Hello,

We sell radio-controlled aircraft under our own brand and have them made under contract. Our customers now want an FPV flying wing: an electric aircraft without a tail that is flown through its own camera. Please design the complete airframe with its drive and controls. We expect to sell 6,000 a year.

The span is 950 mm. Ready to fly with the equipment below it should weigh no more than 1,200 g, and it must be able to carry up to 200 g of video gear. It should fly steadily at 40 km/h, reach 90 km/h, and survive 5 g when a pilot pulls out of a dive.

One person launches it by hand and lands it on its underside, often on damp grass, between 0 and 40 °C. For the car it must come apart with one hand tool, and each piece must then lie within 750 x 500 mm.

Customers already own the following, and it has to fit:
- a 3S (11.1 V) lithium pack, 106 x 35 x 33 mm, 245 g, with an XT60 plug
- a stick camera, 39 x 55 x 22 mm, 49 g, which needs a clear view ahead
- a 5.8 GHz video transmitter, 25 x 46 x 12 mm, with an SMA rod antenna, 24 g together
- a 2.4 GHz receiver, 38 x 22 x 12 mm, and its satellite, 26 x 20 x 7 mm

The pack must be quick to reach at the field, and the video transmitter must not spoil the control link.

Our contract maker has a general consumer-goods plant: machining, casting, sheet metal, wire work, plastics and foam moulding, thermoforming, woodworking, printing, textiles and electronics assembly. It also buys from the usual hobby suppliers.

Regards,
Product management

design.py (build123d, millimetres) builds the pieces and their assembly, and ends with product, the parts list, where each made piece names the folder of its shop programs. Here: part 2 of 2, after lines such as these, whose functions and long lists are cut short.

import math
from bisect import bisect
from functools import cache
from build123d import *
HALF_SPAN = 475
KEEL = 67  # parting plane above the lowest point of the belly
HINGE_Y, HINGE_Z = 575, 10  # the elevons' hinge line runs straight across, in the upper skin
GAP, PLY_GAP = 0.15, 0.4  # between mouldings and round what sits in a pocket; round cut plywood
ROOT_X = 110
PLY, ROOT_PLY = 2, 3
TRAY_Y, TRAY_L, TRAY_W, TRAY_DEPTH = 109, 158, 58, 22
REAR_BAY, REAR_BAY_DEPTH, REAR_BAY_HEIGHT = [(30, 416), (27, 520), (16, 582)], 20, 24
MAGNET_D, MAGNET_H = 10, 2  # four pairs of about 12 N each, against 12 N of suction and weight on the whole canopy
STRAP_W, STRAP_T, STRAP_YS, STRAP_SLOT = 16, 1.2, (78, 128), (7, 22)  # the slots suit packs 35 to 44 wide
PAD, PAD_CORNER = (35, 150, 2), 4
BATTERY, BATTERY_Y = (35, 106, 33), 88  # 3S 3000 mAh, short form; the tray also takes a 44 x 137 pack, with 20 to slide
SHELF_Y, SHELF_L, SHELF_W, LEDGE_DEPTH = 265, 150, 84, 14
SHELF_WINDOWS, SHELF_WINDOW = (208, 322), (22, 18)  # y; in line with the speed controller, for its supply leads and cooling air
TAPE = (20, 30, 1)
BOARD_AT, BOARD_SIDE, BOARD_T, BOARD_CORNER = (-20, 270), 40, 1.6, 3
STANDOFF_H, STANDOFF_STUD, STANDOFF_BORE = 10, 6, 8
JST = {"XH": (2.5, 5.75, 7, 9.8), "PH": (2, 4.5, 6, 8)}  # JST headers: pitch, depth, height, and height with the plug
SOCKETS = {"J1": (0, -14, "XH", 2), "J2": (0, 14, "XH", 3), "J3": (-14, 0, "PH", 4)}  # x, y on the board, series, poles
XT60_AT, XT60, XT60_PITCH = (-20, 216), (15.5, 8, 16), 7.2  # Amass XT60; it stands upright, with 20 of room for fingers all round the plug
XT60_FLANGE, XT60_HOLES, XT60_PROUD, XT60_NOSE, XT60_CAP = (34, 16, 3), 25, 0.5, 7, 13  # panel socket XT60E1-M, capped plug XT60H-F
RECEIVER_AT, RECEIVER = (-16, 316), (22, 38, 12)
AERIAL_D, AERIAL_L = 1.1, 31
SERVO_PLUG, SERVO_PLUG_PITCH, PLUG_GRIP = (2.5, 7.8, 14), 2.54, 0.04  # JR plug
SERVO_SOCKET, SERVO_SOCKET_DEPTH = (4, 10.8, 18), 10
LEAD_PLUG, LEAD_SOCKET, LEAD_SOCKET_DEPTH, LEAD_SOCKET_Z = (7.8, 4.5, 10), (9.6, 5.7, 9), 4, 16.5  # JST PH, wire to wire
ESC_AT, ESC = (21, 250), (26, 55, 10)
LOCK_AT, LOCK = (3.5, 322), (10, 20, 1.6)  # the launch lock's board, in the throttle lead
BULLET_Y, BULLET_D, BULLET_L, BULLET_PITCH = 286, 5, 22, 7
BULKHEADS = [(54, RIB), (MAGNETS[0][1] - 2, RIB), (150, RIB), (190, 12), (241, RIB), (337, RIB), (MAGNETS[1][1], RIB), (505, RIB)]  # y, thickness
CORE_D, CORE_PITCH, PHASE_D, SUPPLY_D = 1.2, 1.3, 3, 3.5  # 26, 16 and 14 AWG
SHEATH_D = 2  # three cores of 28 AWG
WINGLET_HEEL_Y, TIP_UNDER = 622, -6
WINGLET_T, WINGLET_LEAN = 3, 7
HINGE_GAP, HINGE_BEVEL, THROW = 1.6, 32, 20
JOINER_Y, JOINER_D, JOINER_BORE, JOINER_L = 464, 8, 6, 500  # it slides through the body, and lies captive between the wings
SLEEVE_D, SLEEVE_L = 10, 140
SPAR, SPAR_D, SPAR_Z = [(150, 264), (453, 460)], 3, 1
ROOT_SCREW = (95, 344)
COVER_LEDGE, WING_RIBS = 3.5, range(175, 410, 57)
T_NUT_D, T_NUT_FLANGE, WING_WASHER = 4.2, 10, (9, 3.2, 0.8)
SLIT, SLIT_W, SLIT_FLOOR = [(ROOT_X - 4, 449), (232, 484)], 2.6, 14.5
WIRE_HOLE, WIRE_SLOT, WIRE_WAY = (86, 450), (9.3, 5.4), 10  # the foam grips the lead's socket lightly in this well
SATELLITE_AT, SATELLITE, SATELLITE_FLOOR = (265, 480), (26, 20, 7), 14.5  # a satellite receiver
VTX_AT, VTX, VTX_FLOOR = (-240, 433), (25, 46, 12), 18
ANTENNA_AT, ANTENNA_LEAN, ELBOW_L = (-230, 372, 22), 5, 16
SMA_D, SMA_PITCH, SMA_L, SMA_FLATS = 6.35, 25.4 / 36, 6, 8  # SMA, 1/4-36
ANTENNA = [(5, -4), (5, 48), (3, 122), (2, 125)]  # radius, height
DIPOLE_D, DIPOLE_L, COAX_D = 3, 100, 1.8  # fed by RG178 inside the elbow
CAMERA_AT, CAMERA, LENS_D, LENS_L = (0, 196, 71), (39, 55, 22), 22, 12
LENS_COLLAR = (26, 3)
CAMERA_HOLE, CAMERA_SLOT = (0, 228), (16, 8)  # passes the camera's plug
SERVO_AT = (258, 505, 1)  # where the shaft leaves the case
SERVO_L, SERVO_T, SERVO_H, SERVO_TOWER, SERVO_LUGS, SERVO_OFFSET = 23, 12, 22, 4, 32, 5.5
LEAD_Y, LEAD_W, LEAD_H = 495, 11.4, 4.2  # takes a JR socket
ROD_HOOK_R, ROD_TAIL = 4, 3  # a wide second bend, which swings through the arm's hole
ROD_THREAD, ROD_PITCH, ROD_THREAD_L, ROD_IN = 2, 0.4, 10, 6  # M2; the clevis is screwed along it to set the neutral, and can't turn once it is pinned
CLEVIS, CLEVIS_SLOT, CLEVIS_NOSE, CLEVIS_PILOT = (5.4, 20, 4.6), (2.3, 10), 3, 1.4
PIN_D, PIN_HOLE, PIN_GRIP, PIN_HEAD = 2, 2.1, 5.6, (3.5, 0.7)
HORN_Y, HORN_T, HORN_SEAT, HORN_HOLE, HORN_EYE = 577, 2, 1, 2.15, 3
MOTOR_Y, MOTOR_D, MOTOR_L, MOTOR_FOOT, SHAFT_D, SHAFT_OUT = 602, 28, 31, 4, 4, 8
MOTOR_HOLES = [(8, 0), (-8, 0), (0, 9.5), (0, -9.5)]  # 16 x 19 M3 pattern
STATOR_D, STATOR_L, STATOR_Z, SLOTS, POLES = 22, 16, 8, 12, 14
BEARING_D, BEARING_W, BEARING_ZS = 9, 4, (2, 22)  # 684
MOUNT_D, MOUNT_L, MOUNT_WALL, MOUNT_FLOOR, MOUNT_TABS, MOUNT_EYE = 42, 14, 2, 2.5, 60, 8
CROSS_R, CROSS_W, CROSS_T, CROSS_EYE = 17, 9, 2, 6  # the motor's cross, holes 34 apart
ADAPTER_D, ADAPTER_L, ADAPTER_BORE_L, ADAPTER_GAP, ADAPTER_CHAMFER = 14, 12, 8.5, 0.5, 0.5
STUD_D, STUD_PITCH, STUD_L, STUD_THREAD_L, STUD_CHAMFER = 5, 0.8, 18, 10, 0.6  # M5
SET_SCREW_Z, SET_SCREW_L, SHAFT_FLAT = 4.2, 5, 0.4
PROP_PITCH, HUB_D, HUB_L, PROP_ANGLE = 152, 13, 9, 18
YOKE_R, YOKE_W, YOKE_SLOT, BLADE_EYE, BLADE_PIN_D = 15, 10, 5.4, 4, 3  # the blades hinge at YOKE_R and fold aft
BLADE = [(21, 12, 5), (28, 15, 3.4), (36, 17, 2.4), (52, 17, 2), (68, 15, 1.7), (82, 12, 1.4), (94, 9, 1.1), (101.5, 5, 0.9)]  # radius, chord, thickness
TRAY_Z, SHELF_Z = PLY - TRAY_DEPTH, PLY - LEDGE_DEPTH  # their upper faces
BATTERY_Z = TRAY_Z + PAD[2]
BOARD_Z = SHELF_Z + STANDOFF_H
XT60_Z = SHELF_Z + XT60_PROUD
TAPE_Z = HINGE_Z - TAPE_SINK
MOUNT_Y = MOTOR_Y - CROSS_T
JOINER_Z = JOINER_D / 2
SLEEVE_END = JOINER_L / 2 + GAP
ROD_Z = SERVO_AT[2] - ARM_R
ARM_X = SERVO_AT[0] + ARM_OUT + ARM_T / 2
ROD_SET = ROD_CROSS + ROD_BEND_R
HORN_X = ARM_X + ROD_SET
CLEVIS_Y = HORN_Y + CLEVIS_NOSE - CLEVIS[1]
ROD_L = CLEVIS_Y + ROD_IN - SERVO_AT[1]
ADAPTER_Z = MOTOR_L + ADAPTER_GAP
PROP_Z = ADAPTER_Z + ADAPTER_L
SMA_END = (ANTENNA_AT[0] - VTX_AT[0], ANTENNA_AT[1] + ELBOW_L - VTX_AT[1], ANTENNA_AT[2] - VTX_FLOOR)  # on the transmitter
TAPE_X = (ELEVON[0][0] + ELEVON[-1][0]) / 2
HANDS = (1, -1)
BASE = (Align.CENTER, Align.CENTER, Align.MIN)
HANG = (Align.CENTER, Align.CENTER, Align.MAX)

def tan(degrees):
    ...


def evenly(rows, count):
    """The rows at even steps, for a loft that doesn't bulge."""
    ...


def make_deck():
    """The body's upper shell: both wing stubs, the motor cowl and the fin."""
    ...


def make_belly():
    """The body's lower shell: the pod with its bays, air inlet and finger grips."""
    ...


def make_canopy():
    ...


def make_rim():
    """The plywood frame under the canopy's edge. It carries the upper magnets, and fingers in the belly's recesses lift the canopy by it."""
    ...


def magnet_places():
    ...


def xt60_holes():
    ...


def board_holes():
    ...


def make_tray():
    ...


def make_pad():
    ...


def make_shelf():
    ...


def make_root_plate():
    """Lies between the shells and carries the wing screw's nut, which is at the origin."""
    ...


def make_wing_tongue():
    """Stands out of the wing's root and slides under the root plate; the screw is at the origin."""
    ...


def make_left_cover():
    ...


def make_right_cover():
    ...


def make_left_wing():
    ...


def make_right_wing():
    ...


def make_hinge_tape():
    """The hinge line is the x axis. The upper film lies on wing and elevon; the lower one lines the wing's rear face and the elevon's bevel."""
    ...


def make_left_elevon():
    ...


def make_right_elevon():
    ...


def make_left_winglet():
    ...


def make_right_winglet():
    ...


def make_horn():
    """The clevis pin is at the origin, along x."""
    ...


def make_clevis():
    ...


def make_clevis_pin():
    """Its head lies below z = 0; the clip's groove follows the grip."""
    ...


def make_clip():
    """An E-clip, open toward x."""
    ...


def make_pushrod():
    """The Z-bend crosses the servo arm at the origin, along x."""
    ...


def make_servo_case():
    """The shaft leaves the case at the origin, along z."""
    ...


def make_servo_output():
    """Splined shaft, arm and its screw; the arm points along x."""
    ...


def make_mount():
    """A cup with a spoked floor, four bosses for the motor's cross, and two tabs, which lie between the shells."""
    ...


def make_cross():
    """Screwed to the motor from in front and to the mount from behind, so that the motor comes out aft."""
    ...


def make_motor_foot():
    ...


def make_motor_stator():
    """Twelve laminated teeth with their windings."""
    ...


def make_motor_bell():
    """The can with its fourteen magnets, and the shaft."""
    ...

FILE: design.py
def make_adapter():
    """Two set screws hold it, one of them on the shaft's flat; the propeller's 5 mm bore sits on its stud."""
    r, stud, top, edge = ADAPTER_D / 2, STUD_D / 2, ADAPTER_L + STUD_L, ADAPTER_CHAMFER
    with BuildPart() as adapter:
        with BuildSketch(Plane.XZ):
            Polygon((SHAFT_D / 2 + 0.3, 0), (r - edge, 0), (r, edge), (r, ADAPTER_L - edge), (r - edge, ADAPTER_L), (stud, ADAPTER_L),
                    (stud, top - STUD_CHAMFER), (stud - STUD_CHAMFER, top), (0, top),
                    (0, ADAPTER_BORE_L + SHAFT_D / 2 / tan(59)), (SHAFT_D / 2, ADAPTER_BORE_L), (SHAFT_D / 2, 0.3), align=None)
        revolve(axis=Axis.Z)
        with Locations(Plane.YZ), Locations((0, SET_SCREW_Z)):
            Cylinder(1.5, ADAPTER_D, mode=Mode.SUBTRACT)  # M3
    return adapter.part


def make_yoke():
    """The folding propeller's middle, drawn with the two pins on which the blades hinge."""
    with BuildPart() as yoke:
        with BuildSketch(Plane.XZ):
            with Locations((0, HUB_L / 2)):
                SlotOverall(2 * YOKE_R + HUB_L, HUB_L)
        extrude(amount=YOKE_W / 2, both=True)
        Cylinder(HUB_D / 2, HUB_L, align=BASE)
        with Locations(*((hand * (YOKE_R - BLADE_EYE - GAP + 10), 0, 0) for hand in HANDS)):
            Box(20, YOKE_SLOT, HUB_L, align=BASE, mode=Mode.SUBTRACT)
        with Locations(*((hand * YOKE_R, 0, HUB_L / 2) for hand in HANDS)):
            Cylinder(BLADE_PIN_D / 2, YOKE_W, rotation=(90, 0, 0))
        Cylinder(STUD_D / 2 + 0.025, HUB_L, align=BASE, mode=Mode.SUBTRACT)
    return yoke.part


def make_blade():
    """Drawn swung out along x, in the yoke's frame. Its square heel meets the yoke if it swings toward the motor, and leaves it free to fold aft."""
    root = YOKE_SLOT - 0.2
    with BuildPart() as blade:
        for radius, chord, thick in evenly(BLADE, 14):
            twist = min(math.degrees(math.atan(PROP_PITCH / (2 * math.pi * radius))), 42)
            with BuildSketch(Plane.YZ.offset(radius)):
                with Locations((0, HUB_L / 2)):
                    Ellipse(chord / 2, thick / 2, rotation=-twist)
        loft()
        with Locations((YOKE_R, 0, HUB_L / 2)):
            Cylinder(BLADE_EYE, root, rotation=(90, 0, 0))
            Box(BLADE_EYE - 0.2, root, BLADE_EYE - 0.2, align=(Align.MAX, Align.CENTER, Align.MAX))  # heel
            Box(BLADE[0][0] + 3 - YOKE_R, root, BLADE_EYE, align=(Align.MIN, Align.CENTER, Align.CENTER))
            Cylinder(BLADE_PIN_D / 2 + 0.05, root, rotation=(90, 0, 0), mode=Mode.SUBTRACT)
    return blade.part


# ================================================================ electrics and video gear
def make_board():
    with BuildPart() as board:
        with BuildSketch():
            RectangleRounded(BOARD_SIDE, BOARD_SIDE, BOARD_CORNER)
            with Locations(*board_holes()):
                Circle(1.6, mode=Mode.SUBTRACT)
        extrude(amount=BOARD_T)
    return board.part


def make_block(size, radius):
    with BuildPart() as block:
        Box(*size, align=BASE)
        fillet(block.edges() if size[2] > 3 * radius else block.edges().filter_by(Axis.Z), radius)
    return block.part


def make_ring(outer, bore, length):
    with BuildPart() as ring:
        Cylinder(outer / 2, length, align=BASE)
        if bore:
            Cylinder(bore / 2, length, align=BASE, mode=Mode.SUBTRACT)
    return ring.part


def make_strap():
    """Closed round battery, pad and tray; its width runs along z."""
    height = BATTERY[2] + PAD[2] + PLY
    with BuildPart() as strap:
        with BuildSketch():
            RectangleRounded(BATTERY[0] + 2 * STRAP_T, height + 2 * STRAP_T, STRAP_T + 1)
            RectangleRounded(BATTERY[0], height, 1, mode=Mode.SUBTRACT)
            with Locations((0, height / 2 + STRAP_T * 1.5)):
                Rectangle(BATTERY[0] - 10, STRAP_T)  # the hook-and-loop lap
        extrude(amount=STRAP_W / 2, both=True)
    return strap.part


def xt60_outline(by=0):
    """Two chamfered corners key it."""
    with BuildSketch() as outline:
        Rectangle(XT60[0] + 2 * by, XT60[1] + 2 * by)
        chamfer(outline.vertices().group_by(Axis.X)[-1], 2.4 + by / 2)
    return outline.sketch


def make_xt60_socket():
    """Its mouth lies at z = 0. The flange, with two M3 nuts in it, lies under the shelf and takes the pull."""
    with BuildPart() as socket:
        extrude(xt60_outline(), amount=-XT60[2])
        with BuildSketch(Plane.XY.offset(-XT60_PROUD - PLY)):
            RectangleRounded(*XT60_FLANGE[:2], 5)
            with GridLocations(XT60_HOLES, 0, 2, 1):
                Circle(1.5, mode=Mode.SUBTRACT)
        extrude(amount=-XT60_FLANGE[2])
        extrude(xt60_outline(-1 - PLUG_GRIP / 2), amount=-XT60_NOSE, mode=Mode.SUBTRACT)
    return socket.part


def make_xt60_plug():
    """Drawn as it sits in the socket; the cap over its solder cups is grooved for the fingers."""
    with BuildPart() as plug:
        extrude(xt60_outline(-1), amount=-XT60_NOSE)
        extrude(xt60_outline(), amount=XT60[2] / 2 + XT60_CAP)
        with Locations((0, 0, XT60[2] / 2 + XT60_CAP / 2)), Locations(Plane.XZ), GridLocations(0, 3, 1, 3):
            with Locations((0, 0, XT60[1] / 2), (0, 0, -XT60[1] / 2)):
                Box(XT60[0] - 6, 1.5, 1, mode=Mode.SUBTRACT)
    return plug.part


def make_lead_half(socket):
    """The socket's mouth lies at z = 0, and the plug is drawn as it sits in it."""
    width, depth, length = LEAD_PLUG
    with BuildPart() as half:
        if socket:
            Box(*LEAD_SOCKET, align=HANG)
        mode = Mode.SUBTRACT if socket else Mode.ADD
        with Locations((0, 0, -LEAD_SOCKET_DEPTH)):
            Box(width - PLUG_GRIP * socket, depth, length, align=BASE, mode=mode)
            with Locations((0, depth / 2)):
                Box(2, LEAD_SOCKET[1] - depth, length, align=BASE, mode=mode)  # key
    return half.part


def make_jst(series, poles, socket):
    """The socket stands on z = 0, with pole 1 toward -x and its keys toward y; the plug is drawn as it sits in it."""
    pitch, depth, height, mated = JST[series]
    length = pitch * (poles + 1) - 0.1
    with BuildPart() as half:
        if socket:
            Box(length, depth, height, align=BASE)
        mode = Mode.SUBTRACT if socket else Mode.ADD
        with Locations((0, 0, 2)):
            Box(length - 1.6 - PLUG_GRIP * socket, depth - 1.6, mated - 2, align=BASE, mode=mode)
            with Locations((0, depth / 2 - 0.8)), GridLocations(pitch * (poles - 1), 0, 2, 1):
                Box(1, 1.6, height - 2, align=BASE, mode=mode)  # keys
    return half.part


def make_receiver():
    """Its four upright ports lie at the back; two quarter-wave aerials stand square to each other in front."""
    with BuildPart() as case:
        add(make_block(RECEIVER, 1.5))
        with Locations(*(Plane((5 * side, 3 - RECEIVER[1] / 2, RECEIVER[2] - 1), z_dir=(side, 0, 1)) for side in HANDS)):
            Cylinder(AERIAL_D / 2, AERIAL_L, align=BASE)
        with Locations(*receiver_ports()):
            Box(SERVO_PLUG[0] - PLUG_GRIP, *SERVO_PLUG[1:], align=BASE, mode=Mode.SUBTRACT)
    return case.part


def make_servo_socket():
    """Its mouth lies at z = 0."""
    with BuildPart() as socket:
        Box(*SERVO_SOCKET, align=HANG)
        Box(SERVO_PLUG[0] - PLUG_GRIP, SERVO_PLUG[1], SERVO_SOCKET_DEPTH, align=HANG, mode=Mode.SUBTRACT)
    return socket.part


def receiver_ports():
    return [((k - 1.5) * 1.5 * SERVO_PLUG_PITCH, RECEIVER[1] / 2 - 7, 4) for k in range(4)]


def make_camera():
    width, length, height = CAMERA
    with BuildPart() as case:
        add(make_block(CAMERA, 2.5))
        with BuildSketch(Plane.XZ.offset(length / 2 - 3)), Locations((0, height / 2)):
            Circle(LENS_COLLAR[0] / 2)
            Rectangle(width, height - 0.4, mode=Mode.INTERSECT)
        extrude(amount=3 + LENS_COLLAR[1])
        with Locations((-3, length / 2 - 7, height)):
            Box(12, 2.5, 1, mode=Mode.SUBTRACT)  # button
        with Locations(Plane.YZ.offset(-width / 2)), Locations((length / 2 - 5, height - 5), (length / 2 - 10, height - 5)):
            Cylinder(1, 2, mode=Mode.SUBTRACT)  # lamps
        with Locations(Plane.XZ.offset(length / 2)), Locations((-LENS_COLLAR[0] / 2 - 2, height / 2)):
            Cylinder(1.8, 3, mode=Mode.SUBTRACT)  # microphone
    return case.part


def make_lens():
    with BuildPart() as lens:
        Cylinder(LENS_D / 2, LENS_L, align=BASE)
        chamfer(lens.edges().sort_by(Axis.Z)[-1], 1)
        with Locations((0, 0, LENS_L)):
            Cone(LENS_D / 2 - 5, LENS_D / 2 - 2.5, 2, align=HANG, mode=Mode.SUBTRACT)
        with Locations((0, 0, LENS_L - 6)):
            Sphere(5.5)
        split(bisect_by=Plane.XY.offset(LENS_COLLAR[1]))
    return lens.part


def make_vtx():
    """Board and shield in their sleeve, with the lead's socket behind and the SMA barrel in front."""
    width, length, height = VTX
    with BuildPart() as vtx:
        add(make_block(VTX, 1))
        with Locations((0, length / 2 - 4, height)), GridLocations(3, 0, 6, 1):
            Box(1.4, 4, 2, mode=Mode.SUBTRACT)  # channel switches
        with Locations((-3, length / 2, height - 6)):
            Box(11, 10, 5, align=BASE)
        with Locations(Plane(SMA_END, z_dir=(0, 1, 0))):
            Cylinder(SMA_D / 2, -SMA_END[1] - length / 2 + 1, align=BASE)
    return vtx.part


def make_antenna():
    """The rubber sleeve over the dipole."""
    with BuildPart() as sleeve:
        with BuildSketch(Plane.XZ):
            Polygon((0, ANTENNA[0][1]), *ANTENNA, (0, ANTENNA[-1][1] + 1), align=None)
        revolve(axis=Axis.Z)
        add(make_dipole(), mode=Mode.SUBTRACT)
        with Locations(Plane.XZ):
            Cylinder(DIPOLE_D / 2, ELBOW_L, align=HANG, mode=Mode.SUBTRACT)
    return sleeve.part


def make_dipole():
    """The brass dipole on its elbow, whose SMA nut points along y."""
    with BuildPart() as dipole:
        Cylinder(DIPOLE_D / 2, DIPOLE_L, align=BASE)
        with Locations(Plane.XZ.offset(DIPOLE_D / 2 + 0.5)):
            Cylinder(DIPOLE_D / 2 + 1, ELBOW_L + DIPOLE_D / 2 + 0.5, align=HANG)
        with BuildSketch(Plane.XZ.offset(1 - ELBOW_L)):
            RegularPolygon(SMA_FLATS / 2, 6, major_radius=False)
        extrude(amount=-SMA_L - 1)
        with Locations(Plane.XZ.offset(-ELBOW_L)):
            Cylinder(SMA_D / 2, SMA_L, align=HANG, mode=Mode.SUBTRACT)
        with Locations(Plane.XZ):
            Cylinder(COAX_D / 2 + 0.1, ELBOW_L, align=HANG, mode=Mode.SUBTRACT)
    return dipole.part


# ================================================================ standard parts
def make_screw(d, length, head_d, head_h):
    with BuildPart() as screw:
        Cylinder(head_d / 2, head_h, align=BASE)
        fillet(screw.edges().sort_by(Axis.Z)[-1], 0.75 * head_h)
        Cylinder(d / 2, length, align=HANG)
        with BuildSketch(Plane.XY.offset(head_h)):
            RegularPolygon(d / 3, 6, major_radius=False)
        extrude(amount=-0.6 * head_h, mode=Mode.SUBTRACT)
    return screw.part


def make_countersunk_screw(d, length, head_d):
    with BuildPart() as screw:
        Cone(d / 2, head_d / 2, (head_d - d) / 2, align=HANG)
        Cylinder(d / 2, length, align=HANG)
        with BuildSketch():
            RegularPolygon(d / 3, 6, major_radius=False)
        extrude(amount=-1.1, mode=Mode.SUBTRACT)
    return screw.part


def make_standoff():
    with BuildPart() as standoff:
        with BuildSketch():
            RegularPolygon(5.5 / 2, 6, major_radius=False)
        extrude(amount=STANDOFF_H)
        Cylinder(1.5, STANDOFF_STUD, align=HANG)
        with Locations((0, 0, STANDOFF_H)):
            Hole(1.5, STANDOFF_BORE)
    return standoff.part


def make_set_screw():
    with BuildPart() as screw:
        Cylinder(1.5, SET_SCREW_L, align=HANG)
        with BuildSketch():
            RegularPolygon(0.75, 6, major_radius=False)
        extrude(amount=-2, mode=Mode.SUBTRACT)
    return screw.part


def make_nut(d, flats, height, collar=0):
    with BuildPart() as nut:
        with BuildSketch():
            RegularPolygon(flats / 2, 6, major_radius=False)
        extrude(amount=height)
        if collar:
            Cylinder(flats / 2 - 0.25, height + collar, align=BASE)
        Cylinder(d / 2, height + collar, align=BASE, mode=Mode.SUBTRACT)
    return nut.part


def make_t_nut():
    """Three prongs on its flange bite into the plywood and keep it from turning; they aren't drawn"""
    with BuildPart() as nut:
        Cylinder(T_NUT_FLANGE / 2, 0.8, align=BASE)
        Cylinder(T_NUT_D / 2, ROOT_PLY - 0.2, align=HANG)
        Cylinder(1.5, 8, mode=Mode.SUBTRACT)
    return nut.part


# ================================================================ assembly
if __name__ == "__main__":
    AIRFRAME = Pos(0, 0, KEEL)

    def at(x, y, z):
        return Pos(x, y, z + KEEL)

    def point(x, y, z):
        return [x, y, z + KEEL]

    def facing(origin, z_dir, x_dir):
        return Location(Plane(point(*origin), x_dir=x_dir, z_dir=z_dir))

    def turned(hand):
        return Rot(0, 0, 90 - 90 * hand)

    MOTOR = facing((0, MOTOR_Y, 0), (0, 1, 0), (1, 0, 0))
    MOUNT = MOTOR * Pos(0, 0, -CROSS_T)
    PINS = [facing((hand * (HORN_X + PIN_GRIP / 2), HORN_Y, ROD_Z), (-hand, 0, 0), (0, 0, 1)) for hand in HANDS]
    ROOT_SOCKETS = [facing((hand * ROOT_X, LEAD_Y, SERVO_SOCKET[0] / 2), (hand, 0, 0), (0, 0, 1)) for hand in HANDS]
    ROTOR = MOTOR * Rot(0, 0, -PROP_ANGLE)
    BLADE_HINGES = [ROTOR * Pos(hand * YOKE_R, 0, PROP_Z + HUB_L / 2) * Rot(0, 0, 90 * hand) for hand in HANDS]  # x along the pins
    LAID_BACK = Pos(YOKE_R, 0, HUB_L / 2) * Rot(0, -90, 0) * Pos(-YOKE_R, 0, -HUB_L / 2)  # a blade at rest, folded aft about its pin
    SERVOS = [facing((hand * SERVO_AT[0], *SERVO_AT[1:]), (hand, 0, 0), (0, 0, -hand)) for hand in HANDS]
    WINGLETS = [at(hand * HALF_SPAN, 0, TIP_UNDER) * Rot(0, -hand * (90 + WINGLET_LEAN), 0) * Pos(0, 0, -0.05) for hand in HANDS]
    BOARD = at(*BOARD_AT, BOARD_Z)
    PORTS = {name: BOARD * Pos(x, y, BOARD_T) * Rot(0, 0, 90 * bool(x)) for name, (x, y, *_) in SOCKETS.items()}
    RADIO = at(*RECEIVER_AT, SHELF_Z + TAPE[2])
    MAST = at(*ANTENNA_AT) * Rot(0, -ANTENNA_LEAN, 0)
    ISOLATOR = at(*XT60_AT, XT60_Z) * Rot(0, 0, 90)
    WELLS = [at(hand * WIRE_HOLE[0], WIRE_HOLE[1], LEAD_SOCKET_Z) for hand in HANDS]
    spar_way = Vector(SPAR[1]) - Vector(SPAR[0])

    magnet, tape, strap = make_ring(MAGNET_D, 0, MAGNET_H), make_block(TAPE, 2), make_strap()
    root_plate, tongue, t_nut = make_root_plate(), make_wing_tongue(), make_t_nut()
    sleeve, spar = make_ring(SLEEVE_D, JOINER_D + 0.1, SLEEVE_L), make_ring(SPAR_D, 0, spar_way.length - 1)
    hinge_tape, blade = make_hinge_tape(), make_blade()
    servo_case, servo_output, pushrod = make_servo_case(), make_servo_output(), make_pushrod()
    clevis, pin, clip, horn = make_clevis(), make_clevis_pin(), make_clip(), make_horn()
    bearing = make_ring(BEARING_D, SHAFT_D + 0.02, BEARING_W)
    motor_screw, cross_screw, button_screw = make_countersunk_screw(3, 6, 6.72), make_screw(2.9, 13, 5.5, 2.4), make_screw(3, 8, 5.7, 1.65)
    standoff, standoff_nut, wing_washer = make_standoff(), make_nut(3, 5.5, 2.4), make_ring(*WING_WASHER)
    lead_socket, lead_plug, xt60_screw = make_lead_half(True), make_lead_half(False), make_screw(3, 6, 5.7, 1.65)
    servo_plug, servo_socket, bullet = make_block(SERVO_PLUG, 0.3), make_servo_socket(), make_ring(BULLET_D, 0, BULLET_L)

    assembly = Compound(children=[
        AIRFRAME * make_belly(),  # Belly-1
        AIRFRAME * make_deck(),  # Deck-1
        AIRFRAME * make_canopy(),  # Canopy-1
        at(0, 0, -PLY) * make_rim(),  # Canopy rim-1
        *[at(x, y, z) * magnet for z in (-PLY - MAGNET_H, -PLY) for x, y in magnet_places()],  # Magnet
        at(0, TRAY_Y, -TRAY_DEPTH) * make_tray(),  # Battery tray-1
        at(0, TRAY_Y, TRAY_Z) * make_pad(),  # Battery pad-1
        at(0, BATTERY_Y, BATTERY_Z) * make_block(BATTERY, 1.5),  # Battery-1
        *[facing((0, y, (BATTERY_Z + BATTERY[2] - TRAY_DEPTH) / 2), (0, -1, 0), (1, 0, 0)) * strap for y in STRAP_YS],  # Battery strap
        at(0, SHELF_Y, -LEDGE_DEPTH) * make_shelf(),  # Shelf-1
        *[at(hand * ROOT_SCREW[0], ROOT_SCREW[1], -ROOT_PLY) * turned(hand) * root_plate for hand in HANDS],  # Root plate
        *[at(hand * ROOT_SCREW[0], ROOT_SCREW[1], 0) * t_nut for hand in HANDS],  # T-nut
        facing((-JOINER_L / 2, JOINER_Y, JOINER_Z), (1, 0, 0), (0, 1, 0)) * make_ring(JOINER_D, JOINER_BORE, JOINER_L),  # Joiner-1
        AIRFRAME * make_left_wing(),  # Left wing-1
        AIRFRAME * make_right_wing(),  # Right wing-1
        AIRFRAME * make_left_cover(),  # Left wing cover-1
        AIRFRAME * make_right_cover(),  # Right wing cover-1
        *[facing((hand * (SLEEVE_END - SLEEVE_L), JOINER_Y, JOINER_Z), (hand, 0, 0), (0, 1, 0)) * sleeve for hand in HANDS],  # Joiner sleeve
        *[facing((hand * SPAR[0][0], SPAR[0][1], SPAR_Z), (hand * spar_way.X, spar_way.Y, 0), (0, 0, 1)) * Pos(0, 0, 0.5) * spar for hand in HANDS],  # Spar
        *[at(hand * ROOT_SCREW[0], ROOT_SCREW[1], -2 * ROOT_PLY) * turned(hand) * tongue for hand in HANDS],  # Wing tongue
        *[at(hand * ROOT_SCREW[0], ROOT_SCREW[1], -2 * ROOT_PLY - WING_WASHER[2]) * wing_washer for hand in HANDS],  # Wing washer
        *[at(hand * ROOT_SCREW[0], ROOT_SCREW[1], -2 * ROOT_PLY - WING_WASHER[2]) * Rot(180, 0, 0) * button_screw for hand in HANDS],  # Wing screw
        WINGLETS[0] * make_left_winglet(),  # Left winglet-1
        WINGLETS[1] * make_right_winglet(),  # Right winglet-1
        AIRFRAME * make_left_elevon(),  # Left elevon-1
        AIRFRAME * make_right_elevon(),  # Right elevon-1
        *[at(hand * TAPE_X, HINGE_Y, TAPE_Z) * hinge_tape for hand in HANDS],  # Hinge tape
        *[place * servo_case for place in SERVOS],  # Servo case
        *[place * turned(hand) * servo_output for place, hand in zip(SERVOS, HANDS)],  # Servo output
        *[at(hand * ARM_X, SERVO_AT[1], ROD_Z) * Rot(0, 90 - 90 * hand, 0) * pushrod for hand in HANDS],  # Pushrod
        *[at(hand * HORN_X, CLEVIS_Y, ROD_Z) * clevis for hand in HANDS],  # Clevis
        *[place * pin for place in PINS],  # Clevis pin
        *[place * Pos(0, 0, PIN_GRIP + 0.025) * clip for place in PINS],  # Pin clip
        *[at(hand * HORN_X, HORN_Y, ROD_Z) * horn for hand in HANDS],  # Horn
        MOUNT * make_mount(),  # Motor mount-1
        MOUNT * make_cross(),  # Motor cross-1
        *[MOTOR * place * cross_screw for place in PolarLocations(CROSS_R, 4)],  # Cross screw
        MOTOR * make_motor_foot(),  # Motor foot-1
        MOTOR * Pos(0, 0, STATOR_Z) * make_motor_stator(),  # Motor stator-1
        *[MOTOR * Pos(0, 0, z) * bearing for z in BEARING_ZS],  # Motor bearing
        ROTOR * make_motor_bell(),  # Motor bell-1
        *[MOUNT * Pos(x, y) * Rot(180, 0, 0) * motor_screw for x, y in MOTOR_HOLES],  # Motor screw
        ROTOR * Pos(0, 0, ADAPTER_Z) * make_adapter(),  # Prop adapter-1
        *[ROTOR * Pos(hand * (SET_SCREW_L + SHAFT_D / 2 - SHAFT_FLAT * (hand > 0)), 0, ADAPTER_Z + SET_SCREW_Z) * Rot(0, 90 * hand, 0) * make_set_screw() for hand in HANDS],  # Set screw
        ROTOR * Pos(0, 0, PROP_Z) * make_yoke(),  # Prop yoke-1
        *[ROTOR * Pos(0, 0, PROP_Z) * turned(hand) * LAID_BACK * blade for hand in HANDS],  # Prop blade
        ROTOR * Pos(0, 0, PROP_Z + HUB_L) * make_ring(10, 5.3, 1),  # Prop washer-1
        ROTOR * Pos(0, 0, PROP_Z + HUB_L + 1) * make_nut(STUD_D, 8, 4.7, 1.5),  # Prop nut-1
        at(*ESC_AT, SHELF_Z + TAPE[2]) * make_block(ESC, 2.5),  # Speed controller-1
        at(*LOCK_AT, SHELF_Z) * make_block(LOCK, 1),  # Launch lock-1
        *[facing((ESC_AT[0] + k * BULLET_PITCH, BULLET_Y, SHELF_Z + BULLET_D / 2), (0, 1, 0), (1, 0, 0)) * bullet for k in (-1, 0, 1)],  # Bullet plug
        ISOLATOR * make_xt60_socket(),  # XT60 socket-1
        ISOLATOR * make_xt60_plug(),  # XT60 plug-1
        *[at(x, y, SHELF_Z) * xt60_screw for x, y in xt60_holes()],  # Flange screw
        RADIO * make_receiver(),  # Receiver-1
        *[RADIO * Pos(port) * servo_plug for port in receiver_ports()],  # Receiver plug
        *[place * servo_socket for place in ROOT_SOCKETS],  # Servo socket
        *[place * Pos(0, 0, -SERVO_SOCKET_DEPTH) * servo_plug for place in ROOT_SOCKETS],  # Servo plug
        *[place * lead_socket for place in WELLS],  # Lead socket
        *[place * lead_plug for place in WELLS],  # Lead plug
        at(*SATELLITE_AT, SATELLITE_FLOOR - 0.2) * make_block(SATELLITE, 1.5),  # Satellite receiver-1
        BOARD * make_board(),  # Video board-1
        *[BOARD * Pos(x, y, -STANDOFF_H) * standoff for x, y in board_holes()],  # Standoff
        *[BOARD * Pos(x, y, -STANDOFF_H - PLY - 2.4) * standoff_nut for x, y in board_holes()],  # Standoff nut
        *[BOARD * Pos(x, y, BOARD_T) * button_screw for x, y in board_holes()],  # Board screw
        PORTS["J1"] * make_jst(*SOCKETS["J1"][2:], True),  # Supply socket-1
        PORTS["J1"] * make_jst(*SOCKETS["J1"][2:], False),  # Supply plug-1
        PORTS["J2"] * make_jst(*SOCKETS["J2"][2:], True),  # Video socket-1
        PORTS["J2"] * make_jst(*SOCKETS["J2"][2:], False),  # Video plug-1
        PORTS["J3"] * make_jst(*SOCKETS["J3"][2:], True),  # Camera socket-1
        PORTS["J3"] * make_jst(*SOCKETS["J3"][2:], False),  # Camera plug-1
        at(*CAMERA_AT) * make_camera(),  # Camera-1
        facing((0, CAMERA_AT[1] - CAMERA[1] / 2, CAMERA_AT[2] + CAMERA[2] / 2), (0, -1, 0), (1, 0, 0)) * make_lens(),  # Lens-1
        at(*VTX_AT, VTX_FLOOR) * make_vtx(),  # Video transmitter-1
        MAST * make_dipole(),  # Antenna dipole-1
        MAST * make_antenna(),  # Antenna sleeve-1
        *[at(x, y, z) * tape for x, y, z in [(*ESC_AT, SHELF_Z), (*RECEIVER_AT, SHELF_Z), (*CAMERA_AT[:2], CAMERA_AT[2] - TAPE[2]), (*VTX_AT, VTX_FLOOR - TAPE[2])]],  # Mounting tape
    ])

    # ------------------------------------------------------------ leads
    AFT, FORE, UP, DOWN = [0, 1, 0], [0, -1, 0], [0, 0, 1], [0, 0, -1]

    def lead(d, colour, *stops):
        """stops: x, y, z and the direction there."""
        return {"d": d, "finish": f"{colour} rubber", "through": [["airframe", point(*stop[:3]), stop[3]] for stop in stops]}

    def plug_top(name):
        x, y, series, _ = SOCKETS[name]
        return BOARD_AT[0] + x, BOARD_AT[1] + y, BOARD_Z + BOARD_T + JST[series][3]

    def port_top(k):
        x, y, z = receiver_ports()[k]
        return RECEIVER_AT[0] + x, RECEIVER_AT[1] + y, SHELF_Z + TAPE[2] + z + SERVO_PLUG[2]

    def to_the_well(hand):
        """A bow of slack in the bay, then along the deck's channel and up into the socket. The slack lets the plugged pair be drawn 50 out of its well."""
        (x, y), out, bottom = WIRE_HOLE, [hand, 0, 0], LEAD_SOCKET_Z - LEAD_SOCKET[2]
        return [(hand * 42, y - 76, 18, AFT), (hand * 24, y - 58, 14, [-hand, 0, 0]), (hand * 6, y - 30, 8, AFT), (hand * 24, y, 4, out),
                (hand * (x - 6), y, bottom - 6, out), (hand * x, y, bottom, UP)]

    def over_the_seam(hand):
        """The wing's own lead: from its plug in the deck's well, across the wing joint and along the wing's slit."""
        (x0, y0), (x1, y1) = SLIT
        way, (hole_x, hole_y), top = [hand * (x1 - x0), y1 - y0, 0], WIRE_HOLE, LEAD_SOCKET_Z - LEAD_SOCKET_DEPTH + LEAD_PLUG[2]
        on_slit = lambda x, z: (hand * x, y0 + (y1 - y0) * (x - x0) / (x1 - x0), z, way)
        return [(hand * hole_x, hole_y, top, UP), (hand * (hole_x + 6), hole_y, top + 6, [hand, 0, 0]),
                on_slit(ROOT_X + 12, 24), on_slit(ROOT_X + 50, SLIT_FLOOR + 3), on_slit(x1 - 12, SLIT_FLOOR + 1.5)]

    ports_y = port_top(0)[1]

    def ribbon(colours, *stops):
        """A flat lead, core by core. stops: x, y, z, the direction there, and the step from one core to the next."""
        middle = (len(colours) - 1) / 2
        return [lead(CORE_D, colour, *((*(Vector(stop[:3]) + Vector(stop[4]) * (k - middle)), stop[3]) for stop in stops)) for k, colour in enumerate(colours)]

    JR_COLOURS, JR_PINS = ("brown", "red", "orange"), (0, SERVO_PLUG_PITCH, 0)
    STACKED, ABREAST, IN_FILE = (0, 0, -CORE_PITCH), (CORE_PITCH, 0, 0), (0, CORE_PITCH, 0)

    def servo_leads(hand, k):
        """The extension, from the receiver to the socket in the body's root face, and the servo's own lead, with slack to unplug it."""
        x, z, out = port_top(k)[0], SERVO_SOCKET[0] / 2, [hand, 0, 0]
        plug_end, case_end = ROOT_X - SERVO_SOCKET_DEPTH + SERVO_PLUG[2], SERVO_AT[0] - SERVO_TOWER - SERVO_H
        across = lambda reach, ahead=0, rise=0, step=IN_FILE: (hand * reach, LEAD_Y + ahead, z + rise, out, step)
        return [*ribbon(JR_COLOURS, (*port_top(k), UP, JR_PINS), (x, ports_y + 14, 18, AFT, STACKED), (hand * 8, JOINER_Y + 10, 13, AFT, STACKED),
                        across(26), across(ROOT_X - SERVO_SOCKET[2], step=JR_PINS)),
                *ribbon(JR_COLOURS, across(plug_end, step=JR_PINS), across(plug_end + 8), across((plug_end + WING_RIBS[0]) / 2, 32, 2), across(WING_RIBS[0] - 6), across(case_end))]

    battery_end, battery_top = BATTERY_Y + BATTERY[1] / 2, BATTERY_Z + BATTERY[2]
    esc_x, esc_front, esc_back, esc_z = ESC_AT[0], ESC_AT[1] - ESC[1] / 2, ESC_AT[1] + ESC[1] / 2, SHELF_Z + TAPE[2] + ESC[2] / 2
    bullet_z, window, over_board = SHELF_Z + BULLET_D / 2, 7.4, plug_top("J1")[2] + 10
    cap_top, cups, bend = XT60_Z + XT60[2] / 2 + XT60_CAP, XT60_Z - XT60[2], 4 * SUPPLY_D
    poles = [(XT60_AT[1] + side * XT60_PITCH / 2, side, colour) for side, colour in ((1, "red"), (-1, "black"))]
    tap_x, tap_y = ESC_AT[0] - SHELF_WINDOW[0] / 2 + 3, SHELF_WINDOWS[0] - SHELF_WINDOW[1] / 2 + 4  # where the video board's lead rises through the shelf
    phases = [(-1, "red", -window, -window), (0, "yellow", window, window), (1, "black", window, -window)]
    vtx_back = (VTX_AT[0] - 3, VTX_AT[1] + VTX[1] / 2 + 5, VTX_FLOOR + VTX[2] - 3.5)

    # Rails and circuits
    # There is no stop button: pulling the XT60 isolates the drives and the video gear.
    # The pack has no protection board and its main lead no fuse, as is usual in model aircraft; it is unplugged and taken out after each flight.
    # Its balance lead serves only for charging and isn't drawn
    # A 4S pack puts 14.8 V on both 11.1 V rails, and needs a smaller propeller.
    # 11.1 V, 30 A: battery - 14 AWG pair - XT60 - 14 AWG pair - speed controller.
    #   Motor, about 26 A for 9 N of thrust: three 16 AWG phases from the speed controller, through 3.5 mm bullets. Sensorless;
    #   the controller brakes it, and cuts it on loss of signal or at low voltage.
    # 5 V, 3 A: the speed controller's switching regulator - throttle lead - receiver; 2.1 A with both servos stalled.
    #   The launch lock in that lead passes the 5 V straight through. It sends the speed controller the stop signal from power-up
    #   until its accelerometer and gyroscope have found 6 m/s, kept for 0.3 s; then the receiver's throttle signal passes.
    #   Each servo (1 A at stall, own driver and potentiometer): a three-wire extension from the receiver, and a plug at the wing's root.
    #   Satellite receiver (0.1 A with the receiver): a three-wire lead, with a PH plug in the deck's left well.
    # 11.1 V, 0.5 A: XT60 socket - 26 AWG pair - 2-pole XH - video board (1.5 A fuse and LC filter) - 3-pole XH - three-wire lead
    #   - PH plug in the deck's right well - video transmitter - coax - antenna.
    # 5 V, 0.4 A: the video board's converter - 4-pole PH - three-wire lead - camera, whose video signal returns by the third wire to the transmitter.
    # A wing comes off with its leads: draw the PH pair out of its well and part it, take out the wing screw, and unplug the servo at the root.
    # The plugs at satellite receiver, transmitter and camera, and the dabs of glue that keep the wings' leads in their slits, aren't drawn
    cables = [
        *[lead(SUPPLY_D, colour, (-9 + 2.5 * side, battery_end, battery_top - 8, AFT), (XT60_AT[0], y - 20, cap_top + 20 + 3 * side, AFT), (XT60_AT[0], y, cap_top, DOWN))
          for y, side, colour in poles],
        *[lead(SUPPLY_D, colour, (XT60_AT[0], y, cups, DOWN), (0, y - 4, cups - 20, [1, 0, 0]), (esc_x - 4 * side, esc_front - bend, esc_z - bend, UP),
               (esc_x - 4 * side, esc_front, esc_z, AFT)) for y, side, colour in poles],
        *[lead(PHASE_D, colour, (esc_x + k * BULLET_PITCH, esc_back, bullet_z + 0.5, AFT), (esc_x + k * BULLET_PITCH, BULLET_Y, bullet_z, AFT)) for k, colour, _, _ in phases],
        *[lead(PHASE_D, colour, (esc_x + k * BULLET_PITCH, BULLET_Y + BULLET_L, bullet_z, AFT), (esc_x + k * BULLET_PITCH, SHELF_Y + SHELF_L / 2, bullet_z, AFT),
               (k * BULLET_PITCH, REAR_BAY[0][1], bullet_z - 4, AFT), (k * BULLET_PITCH, BULKHEADS[-1][0], bullet_z - 4, AFT),
               (x, MOUNT_Y - MOUNT_L - 12, z, AFT), (x, MOTOR_Y + MOTOR_FOOT + 1, z, AFT)) for k, colour, x, z in phases],
        *ribbon(JR_COLOURS, (*port_top(1), UP, JR_PINS), (-6, ports_y - 8, 18, [1, 0, 0], STACKED),
                (LOCK_AT[0], LOCK_AT[1] + 4, SHELF_Z + LOCK[2], DOWN, (-CORE_PITCH, 0, 0))),
        *ribbon(JR_COLOURS, (LOCK_AT[0], LOCK_AT[1] - 8, SHELF_Z + LOCK[2] + CORE_D / 2, FORE, ABREAST),
                (esc_x - ESC[0] / 2 + 3, esc_back, esc_z + 1, FORE, STACKED)),
        *servo_leads(1, 2), *servo_leads(-1, 0),
        lead(SHEATH_D, "black", (*port_top(3), UP), (4, ports_y + 10, 20, [1, 1, 0]), *to_the_well(1)),
        lead(SHEATH_D, "black", *over_the_seam(1),
             (SLIT[1][0] + 2, SLIT[1][1], SLIT_FLOOR + 2, [1, 0, 0]), (SATELLITE_AT[0] - SATELLITE[0] / 2, SLIT[1][1], SLIT_FLOOR + 2, [1, 0, 0])),
        *ribbon(("black", "red"), (XT60_AT[0] + (SUPPLY_D + CORE_D) / 2, XT60_AT[1], cups, DOWN, (0, XT60_PITCH, 0)),
                (-2, tap_y + 6, cups - 13, [1, -0.4, 0], (0, XT60_PITCH / 2, 0)), (tap_x, tap_y, SHELF_Z - PLY, UP, (CORE_PITCH, CORE_PITCH, 0)),
                (10, XT60_AT[1], over_board, AFT, ABREAST), (BOARD_AT[0], BOARD_AT[1] - 24, over_board, AFT, ABREAST),
                (*plug_top("J1"), DOWN, (JST["XH"][0], 0, 0))),
        lead(SHEATH_D, "black", (*plug_top("J2"), UP), (-22, BOARD_AT[1] + 30, over_board + 5, AFT), *to_the_well(-1)),
        lead(SHEATH_D, "black", *over_the_seam(-1),
             (vtx_back[0] - 2, SLIT[1][1] + 2, vtx_back[2], [-1, 0, 0.3]),
             (vtx_back[0] - 11, vtx_back[1] + 16, vtx_back[2] + 2, FORE), (*vtx_back, FORE)),
        # a loop under the canopy lets it be lifted off and laid aside
        lead(SHEATH_D, "black", (*plug_top("J3"), UP), (-30, BOARD_AT[1] + 22, 32, AFT), (-16, BOARD_AT[1] + 84, 32, AFT), (0, BOARD_AT[1] + 104, 34, [1, 0, 0]), (14, BOARD_AT[1] + 84, 38, FORE),
             (0, CAMERA_HOLE[1] + 18, 42, FORE), (0, CAMERA_HOLE[1] + 2, 58, UP), (0, CAMERA_HOLE[1] + 2, CAMERA_AT[2] - 1, UP),
             (0, CAMERA_AT[1] + CAMERA[1] / 2, CAMERA_AT[2] + 7, FORE)),
        lead(COAX_D, "brown", (ANTENNA_AT[0], ANTENNA_AT[1] + ELBOW_L, ANTENNA_AT[2], FORE), (*ANTENNA_AT, FORE)),
    ]

    # ------------------------------------------------------------ pieces, joints and assembly
    def made(folder, material, finish, **more):
        return {"folder": folder, "material": material, "finish": finish, **more}

    def bought(name, material, finish, grams, **more):
        return {"bought": name, "material": material, "finish": finish, "grams": grams, **more}

    def thread(d, pitch, start, end, male=False):
        return {"male": male, "d": d, "pitch": pitch, "from": list(start), "to": list(end)}

    def copies(piece, *numbers):
        return [f"{piece}-{n}" for n in numbers]

    def put(names, way=None, travel=40):
        return {"put": [names] if isinstance(names, str) else names, **({"from": way, "travel": travel} if way else {})}

    FOAM, WHITE, BLACK, CARBON = "foam", "#f2f2f0 plastic", "#1c1c1f plastic", "carbon fibre"
    MOTOR_UNIT = "brushless outrunner motor 2216, 1400 rpm/V, 11.1 V 330 W"
    PROP_UNIT = "folding two-blade propeller 8 x 6 inch, on a 30 mm yoke with 5 mm bore"
    SERVO_UNIT = "micro servo 12 g, 5 V, 0.2 N m, with arm"
    CAMERA_UNIT = "HD stick camera 5 V 2 W with video output"
    JR_PLUG = "JR servo plug, 3 pins at 2.54 mm, 3 A"
    ANTENNA_UNIT = "rod antenna 5.8 GHz with SMA elbow"
    SIDES = [("left", "Left", 1, 1), ("right", "Right", 2, -1)]
    motor_parts = ["Motor foot-1", "Motor stator-1", *copies("Motor bearing", 1, 2), "Motor bell-1"]
    BOARD_PORTS = ("Supply", "Video", "Camera")
    four = (1, 2, 3, 4)

    def wing_steps(Side, n, hand):
        on_top = [put("Satellite receiver-1", UP)] if hand > 0 else [
            put("Mounting tape-4", UP), put("Video transmitter-1", UP), {"put": ["Antenna dipole-1", "Antenna sleeve-1"], "path": [[0, -SMA_L - 1, 0], [0, 0, 30]]}]
        return [
            put(f"{Side} wing-1"), put([f"Spar-{n}", f"Joiner sleeve-{n}", f"Wing tongue-{n}"], DOWN), put(f"{Side} winglet-1", [hand, 0, tan(WINGLET_LEAN)], 20),
            put([f"Servo case-{n}", f"Servo output-{n}"], DOWN), put(f"{Side} wing cover-1", DOWN),
            {**put(f"Pushrod-{n}", [hand, 0, 0], 10), "turn": {"at": point(hand * ARM_X, SERVO_AT[1] - ROD_HOOK_R, ROD_Z), "axis": [0, 0, -hand], "angle": 90}},
            put(f"Clevis-{n}", AFT, 30), put(f"Hinge tape-{n}", [0, 1, 0.5], 30),
            {"group": f"{Side} flap", "steps": [put(f"{Side} elevon-1"), put(f"Horn-{n}", DOWN)]}, put(f"@{Side} flap", AFT, 80),
            put(f"Clevis pin-{n}", [hand, 0, 0], 12), put(f"Pin clip-{n}", DOWN, 10), *on_top]

    product = {
        "name": "Skywalker X2 FPV flying wing",
        "yearly": 6000,
        "balances": True,
        "pieces": {
            "Belly": made("belly", FOAM, WHITE),
            "Deck": made("deck", FOAM, WHITE),
            "Canopy": made("canopy", FOAM, "#2a2b30 plastic"),
            "Left wing": made("left_wing", FOAM, WHITE),
            "Right wing": made("right_wing", FOAM, WHITE),
            "Left wing cover": made("left_wing_cover", FOAM, WHITE),
            "Right wing cover": made("right_wing_cover", FOAM, WHITE),
            "Left elevon": made("left_elevon", FOAM, WHITE),
            "Right elevon": made("right_elevon", FOAM, WHITE),
            "Left winglet": made("left_winglet", FOAM, "#35333b plastic"),
            "Right winglet": made("right_winglet", FOAM, "#35333b plastic"),
            "Canopy rim": made("canopy_rim", "plywood", "plywood"),
            "Battery tray": made("battery_tray", "plywood", "plywood"),
            "Shelf": made("shelf", "plywood", "plywood"),
            "Root plate": made("root_plate", "plywood", "plywood"),
            "Wing tongue": made("wing_tongue", "plywood", "plywood"),
            "Battery pad": made("battery_pad", FOAM, "#2a7fc0 plastic"),
            "Motor mount": made("motor_mount", "PA6-GF30", BLACK),
            "Horn": made("horn", "ABS", BLACK),
            "Clevis": made("clevis", "PA6", "white plastic", threads=[thread(ROD_THREAD, ROD_PITCH, (0, 0, 0), (0, CLEVIS[1] - CLEVIS_SLOT[1], 0))]),
            "Pushrod": made("pushrod", "stainless steel 304", "stainless steel", threads=[thread(ROD_THREAD, ROD_PITCH, (ROD_SET, ROD_L, 0), (ROD_SET, ROD_L - ROD_THREAD_L, 0), True)]),
            "Prop adapter": made("prop_adapter", "aluminium 7075-T6", "aluminium", threads=[
                thread(STUD_D, STUD_PITCH, (0, 0, ADAPTER_L + STUD_L), (0, 0, ADAPTER_L + STUD_L - STUD_THREAD_L), True),
                *[thread(3, 0.5, (hand * ADAPTER_D / 2, 0, SET_SCREW_Z), (hand * SHAFT_D / 2, 0, SET_SCREW_Z)) for hand in HANDS]]),
            "Video board": made("video_board", "FR4", "green plastic"),
            "Launch lock": made("launch_lock", "FR4", "green plastic"),
            "Joiner": bought("carbon fibre tube 8 x 6 x 500", CARBON, BLACK, 17),
            "Joiner sleeve": bought("carbon fibre tube 10 x 8.1 x 140", CARBON, BLACK, 5.8),
            "Spar": bought("carbon fibre rod 3 x 360", CARBON, BLACK, 4),
            "Hinge tape": bought("pair of self-adhesive hinge tapes, 25 and 19 x 350 x 0.05", "PET", WHITE, 1.1, flexible=True),
            "Mounting tape": bought("double-sided foam tape pad 20 x 30 x 1", FOAM, "grey plastic", 0.3),
            "Battery strap": bought("hook-and-loop battery strap 16 x 200", "fabric", "#1f3a93 plastic", 2, flexible=True),
            "Magnet": {"bought": "MAGNET 10x2"},
            "T-nut": bought("drive-in T-nut M3", "steel", "zinc steel", 0.6, threads=[thread(3, 0.5, (0, 0, 0.8), (0, 0, 0.2 - ROOT_PLY))]),
            "Wing screw": {"bought": "ISO7380 M3x8"},
            "Wing washer": bought("large washer ISO 7093 M3, 9 x 3.2 x 0.8", "steel", "zinc steel", 0.35),
            "Motor screw": {"bought": "ISO10642 M3x6"},
            "Cross screw": {"bought": "TAPPING 2.9x13"},
            "Board screw": {"bought": "ISO7380 M3x8"},
            "Flange screw": {"bought": "ISO7380 M3x6"},
            "Standoff": bought("nylon hexagon standoff M3 x 10 + 6, male and female", "PA6", BLACK, 0.3, threads=[
                thread(3, 0.5, (0, 0, 0), (0, 0, -STANDOFF_STUD), True), thread(3, 0.5, (0, 0, STANDOFF_H), (0, 0, STANDOFF_H - STANDOFF_BORE))]),
            "Standoff nut": {"bought": "ISO4032 M3"},
            "Set screw": {"bought": "ISO4026 M3x5"},
            "Prop washer": {"bought": "ISO7089 M5"},
            "Prop nut": {"bought": "ISO7040 M5"},
            "Clevis pin": bought("headed pin 2 x 7 with a groove for an E-clip", "steel", "zinc steel", 0.2),
            "Pin clip": {"bought": "DIN6799 1.5"},
            "Motor cross": bought("cross mount for 28 mm motors, 16 x 19 and 34 mm holes", "aluminium", "aluminium", 2.6),
            "Motor foot": bought(MOTOR_UNIT, "aluminium", "#202024 paint", 7, threads=[thread(3, 0.5, (x, y, 0), (x, y, MOTOR_FOOT)) for x, y in MOTOR_HOLES]),
            "Motor stator": bought(MOTOR_UNIT, "copper", "copper", 33),
            "Motor bearing": bought(MOTOR_UNIT, "steel", "steel", 1),
            "Motor bell": bought(MOTOR_UNIT, "steel", "#202024 paint", 29),
            "Prop yoke": bought(PROP_UNIT, "aluminium", "aluminium", 8),
            "Prop blade": bought(PROP_UNIT, "PA6-GF30", "#3a3430 plastic", 3),
            "Servo case": bought(SERVO_UNIT, "ABS", BLACK, 11),
            "Servo output": bought(SERVO_UNIT, "PA6", "white plastic", 1),
            "Speed controller": bought("brushless speed controller 30 A, 3S to 4S, with 5 V 3 A switching regulator and low-voltage cut-off", "FR4", BLACK, 28),
            "Bullet plug": bought("3.5 mm bullet plug pair in shrink sleeve, 40 A", "brass", BLACK, 1.3),
            "XT60 socket": bought("XT60E1-M panel connector, male, 60 A", "PA6", "#e8b400 plastic", 6.5, threads=[
                thread(3, 0.5, (side * XT60_HOLES / 2, 0, -XT60_PROUD - PLY), (side * XT60_HOLES / 2, 0, -XT60_PROUD - PLY - XT60_FLANGE[2])) for side in HANDS]),
            "XT60 plug": bought("XT60H-F connector with grip cap, female, 60 A", "PA6", "#e8b400 plastic", 4.2),
            "Battery": bought("lithium polymer battery pack 3S 11.1 V 3000 mAh 25C", "lithium polymer", "#23408e plastic", 245),
            "Receiver": bought("radio receiver 2.4 GHz, 5 V, with elevon mixing and failsafe", "ABS", BLACK, 9),
            "Satellite receiver": bought("satellite receiver 2.4 GHz, 5 V", "ABS", "#d4d6d8 plastic", 3),
            "Receiver plug": bought(JR_PLUG, "PA6", BLACK, 0.4),
            "Servo plug": bought(JR_PLUG, "PA6", BLACK, 0.4),
            "Servo socket": bought("JR servo socket, 3 pins at 2.54 mm, 3 A", "PA6", BLACK, 0.7),
            "Supply socket": bought("JST XH header, 2 poles, 3 A", "PA6", "white plastic", 0.2),
            "Supply plug": bought("JST XH plug, 2 poles, 3 A", "PA6", "white plastic", 0.2),
            "Video socket": bought("JST XH header, 3 poles, 3 A", "PA6", "white plastic", 0.3),
            "Video plug": bought("JST XH plug, 3 poles, 3 A", "PA6", "white plastic", 0.3),
            "Camera socket": bought("JST PH header, 4 poles, 2 A", "PA6", "white plastic", 0.3),
            "Camera plug": bought("JST PH plug, 4 poles, 2 A", "PA6", "white plastic", 0.3),
            "Lead socket": bought("JST PH wire-to-wire socket, 3 poles, 2 A", "PA6", "white plastic", 0.4),
            "Lead plug": bought("JST PH plug, 3 poles, 2 A", "PA6", "white plastic", 0.3),
            "Camera": bought(CAMERA_UNIT, "ABS", "#ee6a22 plastic", 42),
            "Lens": bought(CAMERA_UNIT, "ABS", "#121215 plastic", 7),
            "Video transmitter": bought("video transmitter 5.8 GHz, 7 to 24 V, 3 W, SMA", "aluminium", "#a9b9c9 paint", 14,
                                        threads=[thread(SMA_D, SMA_PITCH, SMA_END, (SMA_END[0], SMA_END[1] + SMA_L, SMA_END[2]), True)]),
            "Antenna dipole": bought(ANTENNA_UNIT, "brass", "#1c1c1f paint", 5, threads=[thread(SMA_D, SMA_PITCH, (0, ELBOW_L, 0), (0, ELBOW_L + SMA_L, 0))]),
            "Antenna sleeve": bought(ANTENNA_UNIT, "TPE", BLACK, 5),
        },
        "bodies": {
            "airframe": ["Belly-1"],
            "propeller": ["Motor bell-1", "Prop adapter-1", *copies("Set screw", 1, 2), "Prop yoke-1", "Prop washer-1", "Prop nut-1"],
            **{f"{side} blade": [f"Prop blade-{n}"] for side, _, n, _ in SIDES},
            **{f"{side} servo arm": [f"Servo output-{n}"] for side, _, n, _ in SIDES},
            **{f"{side} pushrod": [f"Pushrod-{n}", f"Clevis-{n}", f"Clevis pin-{n}", f"Pin clip-{n}"] for side, _, n, _ in SIDES},
            **{f"{side} elevon": [f"{Side} elevon-1", f"Horn-{n}"] for side, Side, n, _ in SIDES},
        },
        # Motor, set and wing screws go in with removable threadlocker, which has no join of its own here
        "joins": [
            *[[piece, "Belly-1", "glue"] for piece in ("Deck-1", "Battery tray-1", "Shelf-1", "Motor mount-1", *copies("Root plate", 1, 2), *copies("Servo socket", 1, 2))],
            ["Motor mount-1", "Deck-1", "glue"], ["Canopy rim-1", "Canopy-1", "glue"], ["Battery pad-1", "Battery tray-1", "glue"],
            *[join for n in four for join in (
                [f"Magnet-{n}", "Belly-1", "glue"], [f"Magnet-{n + 4}", "Canopy rim-1", "glue"], [f"Magnet-{n + 4}", "Canopy-1", "glue"], [f"Magnet-{n}", f"Magnet-{n + 4}", "magnet"])],
            *[[strap_copy, piece, "tie"] for strap_copy in copies("Battery strap", 1, 2) for piece in ("Battery-1", "Battery tray-1")],
            *[[f"{piece}-{n}", f"{Side} wing-1", "glue"] for _, Side, n, _ in SIDES for piece in ("Spar", "Joiner sleeve", "Wing tongue", "Servo case", "Hinge tape")],
            *[join for _, Side, n, _ in SIDES for join in (
                [f"{Side} wing cover-1", f"{Side} wing-1", "glue"], [f"{Side} winglet-1", f"{Side} wing-1", "glue"],
                [f"Hinge tape-{n}", f"{Side} elevon-1", "glue"], [f"Horn-{n}", f"{Side} elevon-1", "glue"],
                [f"Pin clip-{n}", f"Clevis pin-{n}", "snap"], [f"Servo plug-{n}", f"Servo socket-{n}", "press"], [f"T-nut-{n}", f"Root plate-{n}", "press"],
                [f"Lead socket-{n}", "Deck-1", "press"], [f"Lead plug-{n}", f"Lead socket-{n}", "press"])],
            ["Launch lock-1", "Shelf-1", "glue"], ["Speed controller-1", "Mounting tape-1", "glue"], ["Receiver-1", "Mounting tape-2", "glue"], *[[f"Mounting tape-{n}", "Shelf-1", "glue"] for n in (1, 2)],
            ["Camera-1", "Mounting tape-3", "glue"], ["Mounting tape-3", "Canopy-1", "glue"],
            ["Video transmitter-1", "Mounting tape-4", "glue"], ["Mounting tape-4", "Right wing-1", "glue"],
            ["Satellite receiver-1", "Left wing-1", "glue"], ["XT60 plug-1", "XT60 socket-1", "press"],
            *[[f"Receiver plug-{n}", "Receiver-1", "press"] for n in four],
            *[join for port in BOARD_PORTS for join in ([f"{port} socket-1", "Video board-1", "solder"], [f"{port} plug-1", f"{port} socket-1", "press"])],
        ],
        "joints": [
            {"name": "propeller", "type": "hinge", "on": "airframe", "moves": "propeller", "at": point(0, MOTOR_Y + STATOR_Z + STATOR_L / 2, 0), "axis": AFT},
            *[{"name": f"{side} blade", "type": "hinge", "on": "propeller", "moves": f"{side} blade", "at": list(BLADE_HINGES[n - 1].position),
               "axis": list(BLADE_HINGES[n - 1].x_axis.direction), "range": [0, 90]} for side, _, n, _ in SIDES],
            *[joint for side, _, n, hand in SIDES for joint in (
                {"name": f"{side} elevon", "type": "hinge", "on": "airframe", "moves": f"{side} elevon", "at": point(hand * TAPE_X, HINGE_Y, TAPE_Z),
                 "axis": [1, 0, 0], "range": [-THROW, THROW], "flexes": f"Hinge tape-{n}"},
                {"name": f"{side} servo", "type": "hinge", "on": "airframe", "moves": f"{side} servo arm", "at": point(hand * SERVO_AT[0], *SERVO_AT[1:]), "axis": [1, 0, 0]},
                {"name": f"{side} pushrod", "type": "hinge", "on": f"{side} servo arm", "moves": f"{side} pushrod", "at": point(hand * ARM_X, SERVO_AT[1], ROD_Z), "axis": [1, 0, 0]})],
        ],
        "loops": [{"between": [f"{side} pushrod", f"{side} elevon"], "at": point(hand * HORN_X, HORN_Y, ROD_Z), "axis": [1, 0, 0]} for side, _, _, hand in SIDES],
        "drives": [
            {"joint": "propeller", "by": ["Motor stator-1", "Motor bell-1"], "rated": 0.15, "peak": 0.2, "speed": 93000},  # 15,500 rpm idle on 3S
            # 0.2 N m at stall and 500 degrees a second at the servo, through a 13 mm arm onto a 22 mm horn
            *[{"joint": f"{side} elevon", "by": [f"Servo case-{n}", f"Servo output-{n}"], "rated": 0.15, "peak": 0.33, "speed": 295} for side, _, n, _ in SIDES],
        ],
        "tools": [{"on": "Camera-1", "at": point(0, CAMERA_AT[1] - CAMERA[1] / 2 - LENS_L, CAMERA_AT[2] + CAMERA[2] / 2), "payload_kg": 0.2}],
        "cables": cables,
        "order": [
            put("Belly-1"),
            {"group": "battery floor", "steps": [put("Battery tray-1"), put("Battery pad-1", UP)]}, put("@battery floor", UP, 60),
            {"group": "shelf", "steps": [put("Shelf-1"), put(copies("Standoff", *four), UP), put(copies("Standoff nut", *four), DOWN),
                                         put("XT60 socket-1", DOWN), put(copies("Flange screw", 1, 2), UP)]}, put("@shelf", UP),
            put("Motor mount-1", UP), put(copies("Magnet", *four), UP), put(copies("Servo socket", 1, 2), UP),
            *[step for n in (1, 2) for step in ({"group": f"root {n}", "steps": [put(f"Root plate-{n}"), put(f"T-nut-{n}", UP, 10)]}, put(f"@root {n}", UP))],
            put("Deck-1", UP, 80),
            # the body is closed; drive, equipment and wings go on from outside or through the hatch, and come off the same way
            {"group": "drive", "steps": [put(motor_parts), put("Motor cross-1", FORE, 15), put(copies("Motor screw", *four), FORE, 15),
                                         put("Prop adapter-1", AFT, 15), put("Set screw-1", list(ROTOR.x_axis.direction), 10), put("Set screw-2", list(-ROTOR.x_axis.direction), 10)]},
            put("@drive", AFT, 60), put(copies("Cross screw", *four), AFT, 45),
            {"group": "board", "steps": [put("Video board-1"), put([f"{port} socket-1" for port in BOARD_PORTS], UP)]}, put("@board", UP),
            put(copies("Board screw", *four), UP), put(copies("Mounting tape", 1, 2), UP),
            put(["Receiver-1", "Speed controller-1", "Launch lock-1", *copies("Bullet plug", 1, 2, 3)], UP),
            put(copies("Lead socket", 1, 2), UP, 30), put("Joiner-1", [1, 0, 0], JOINER_L),
            *[step for side, Side, n, hand in SIDES for step in (
                {"group": f"{side} panel", "steps": wing_steps(Side, n, hand)},
                put(f"Servo plug-{n}", [hand, 0, 0], 20),  # on its lead, as the wing stands on the joiner, 30 short of home
                put(f"@{side} panel", [hand, 0, 0], 200))],
            put(copies("Wing washer", 1, 2), DOWN, 20), put(copies("Wing screw", 1, 2), DOWN, 20),
            put([*copies("Receiver plug", *four), *copies("Lead plug", 1, 2), "Supply plug-1", "Video plug-1", "Camera plug-1"], UP),
            put(["Prop yoke-1", *copies("Prop blade", 1, 2)], AFT, 25), put("Prop washer-1", AFT, 15), put("Prop nut-1", AFT, 15),
            put("Battery-1", UP, 60),
            {"put": copies("Battery strap", 1, 2), "in_place": "tied"},  # closed here; they are led through the tray before it is glued in
            put("XT60 plug-1", UP),
            {"group": "hood", "steps": [put("Canopy-1"), put("Canopy rim-1", DOWN, 15), put(copies("Magnet", 5, 6, 7, 8), DOWN, 15), put("Mounting tape-3", UP), put(["Camera-1", "Lens-1"], UP)]},
            put("@hood", UP, 100),
        ],
        "show": [
            # it stands on its belly here, so the propeller is turned by hand with its blades laid back, and they swing out only at standstill
            {"move": {"propeller": 360}, "seconds": 2, "steady": True},
            *[{"move": {"left blade": angle, "right blade": angle}, "seconds": 1, "steady": True} for angle in (90, 0)],
            *[{"move": {"left elevon": left * THROW, "right elevon": right * THROW}, "seconds": 1.05, "steady": True}
              for left, right in [(1, 1), (-1, -1), (1, -1), (-1, 1), (0, 0)]],
        ],
        "spec": {"size": [2 * HALF_SPAN, None, None], "grams": 1200, "volts": 11.1},
    }
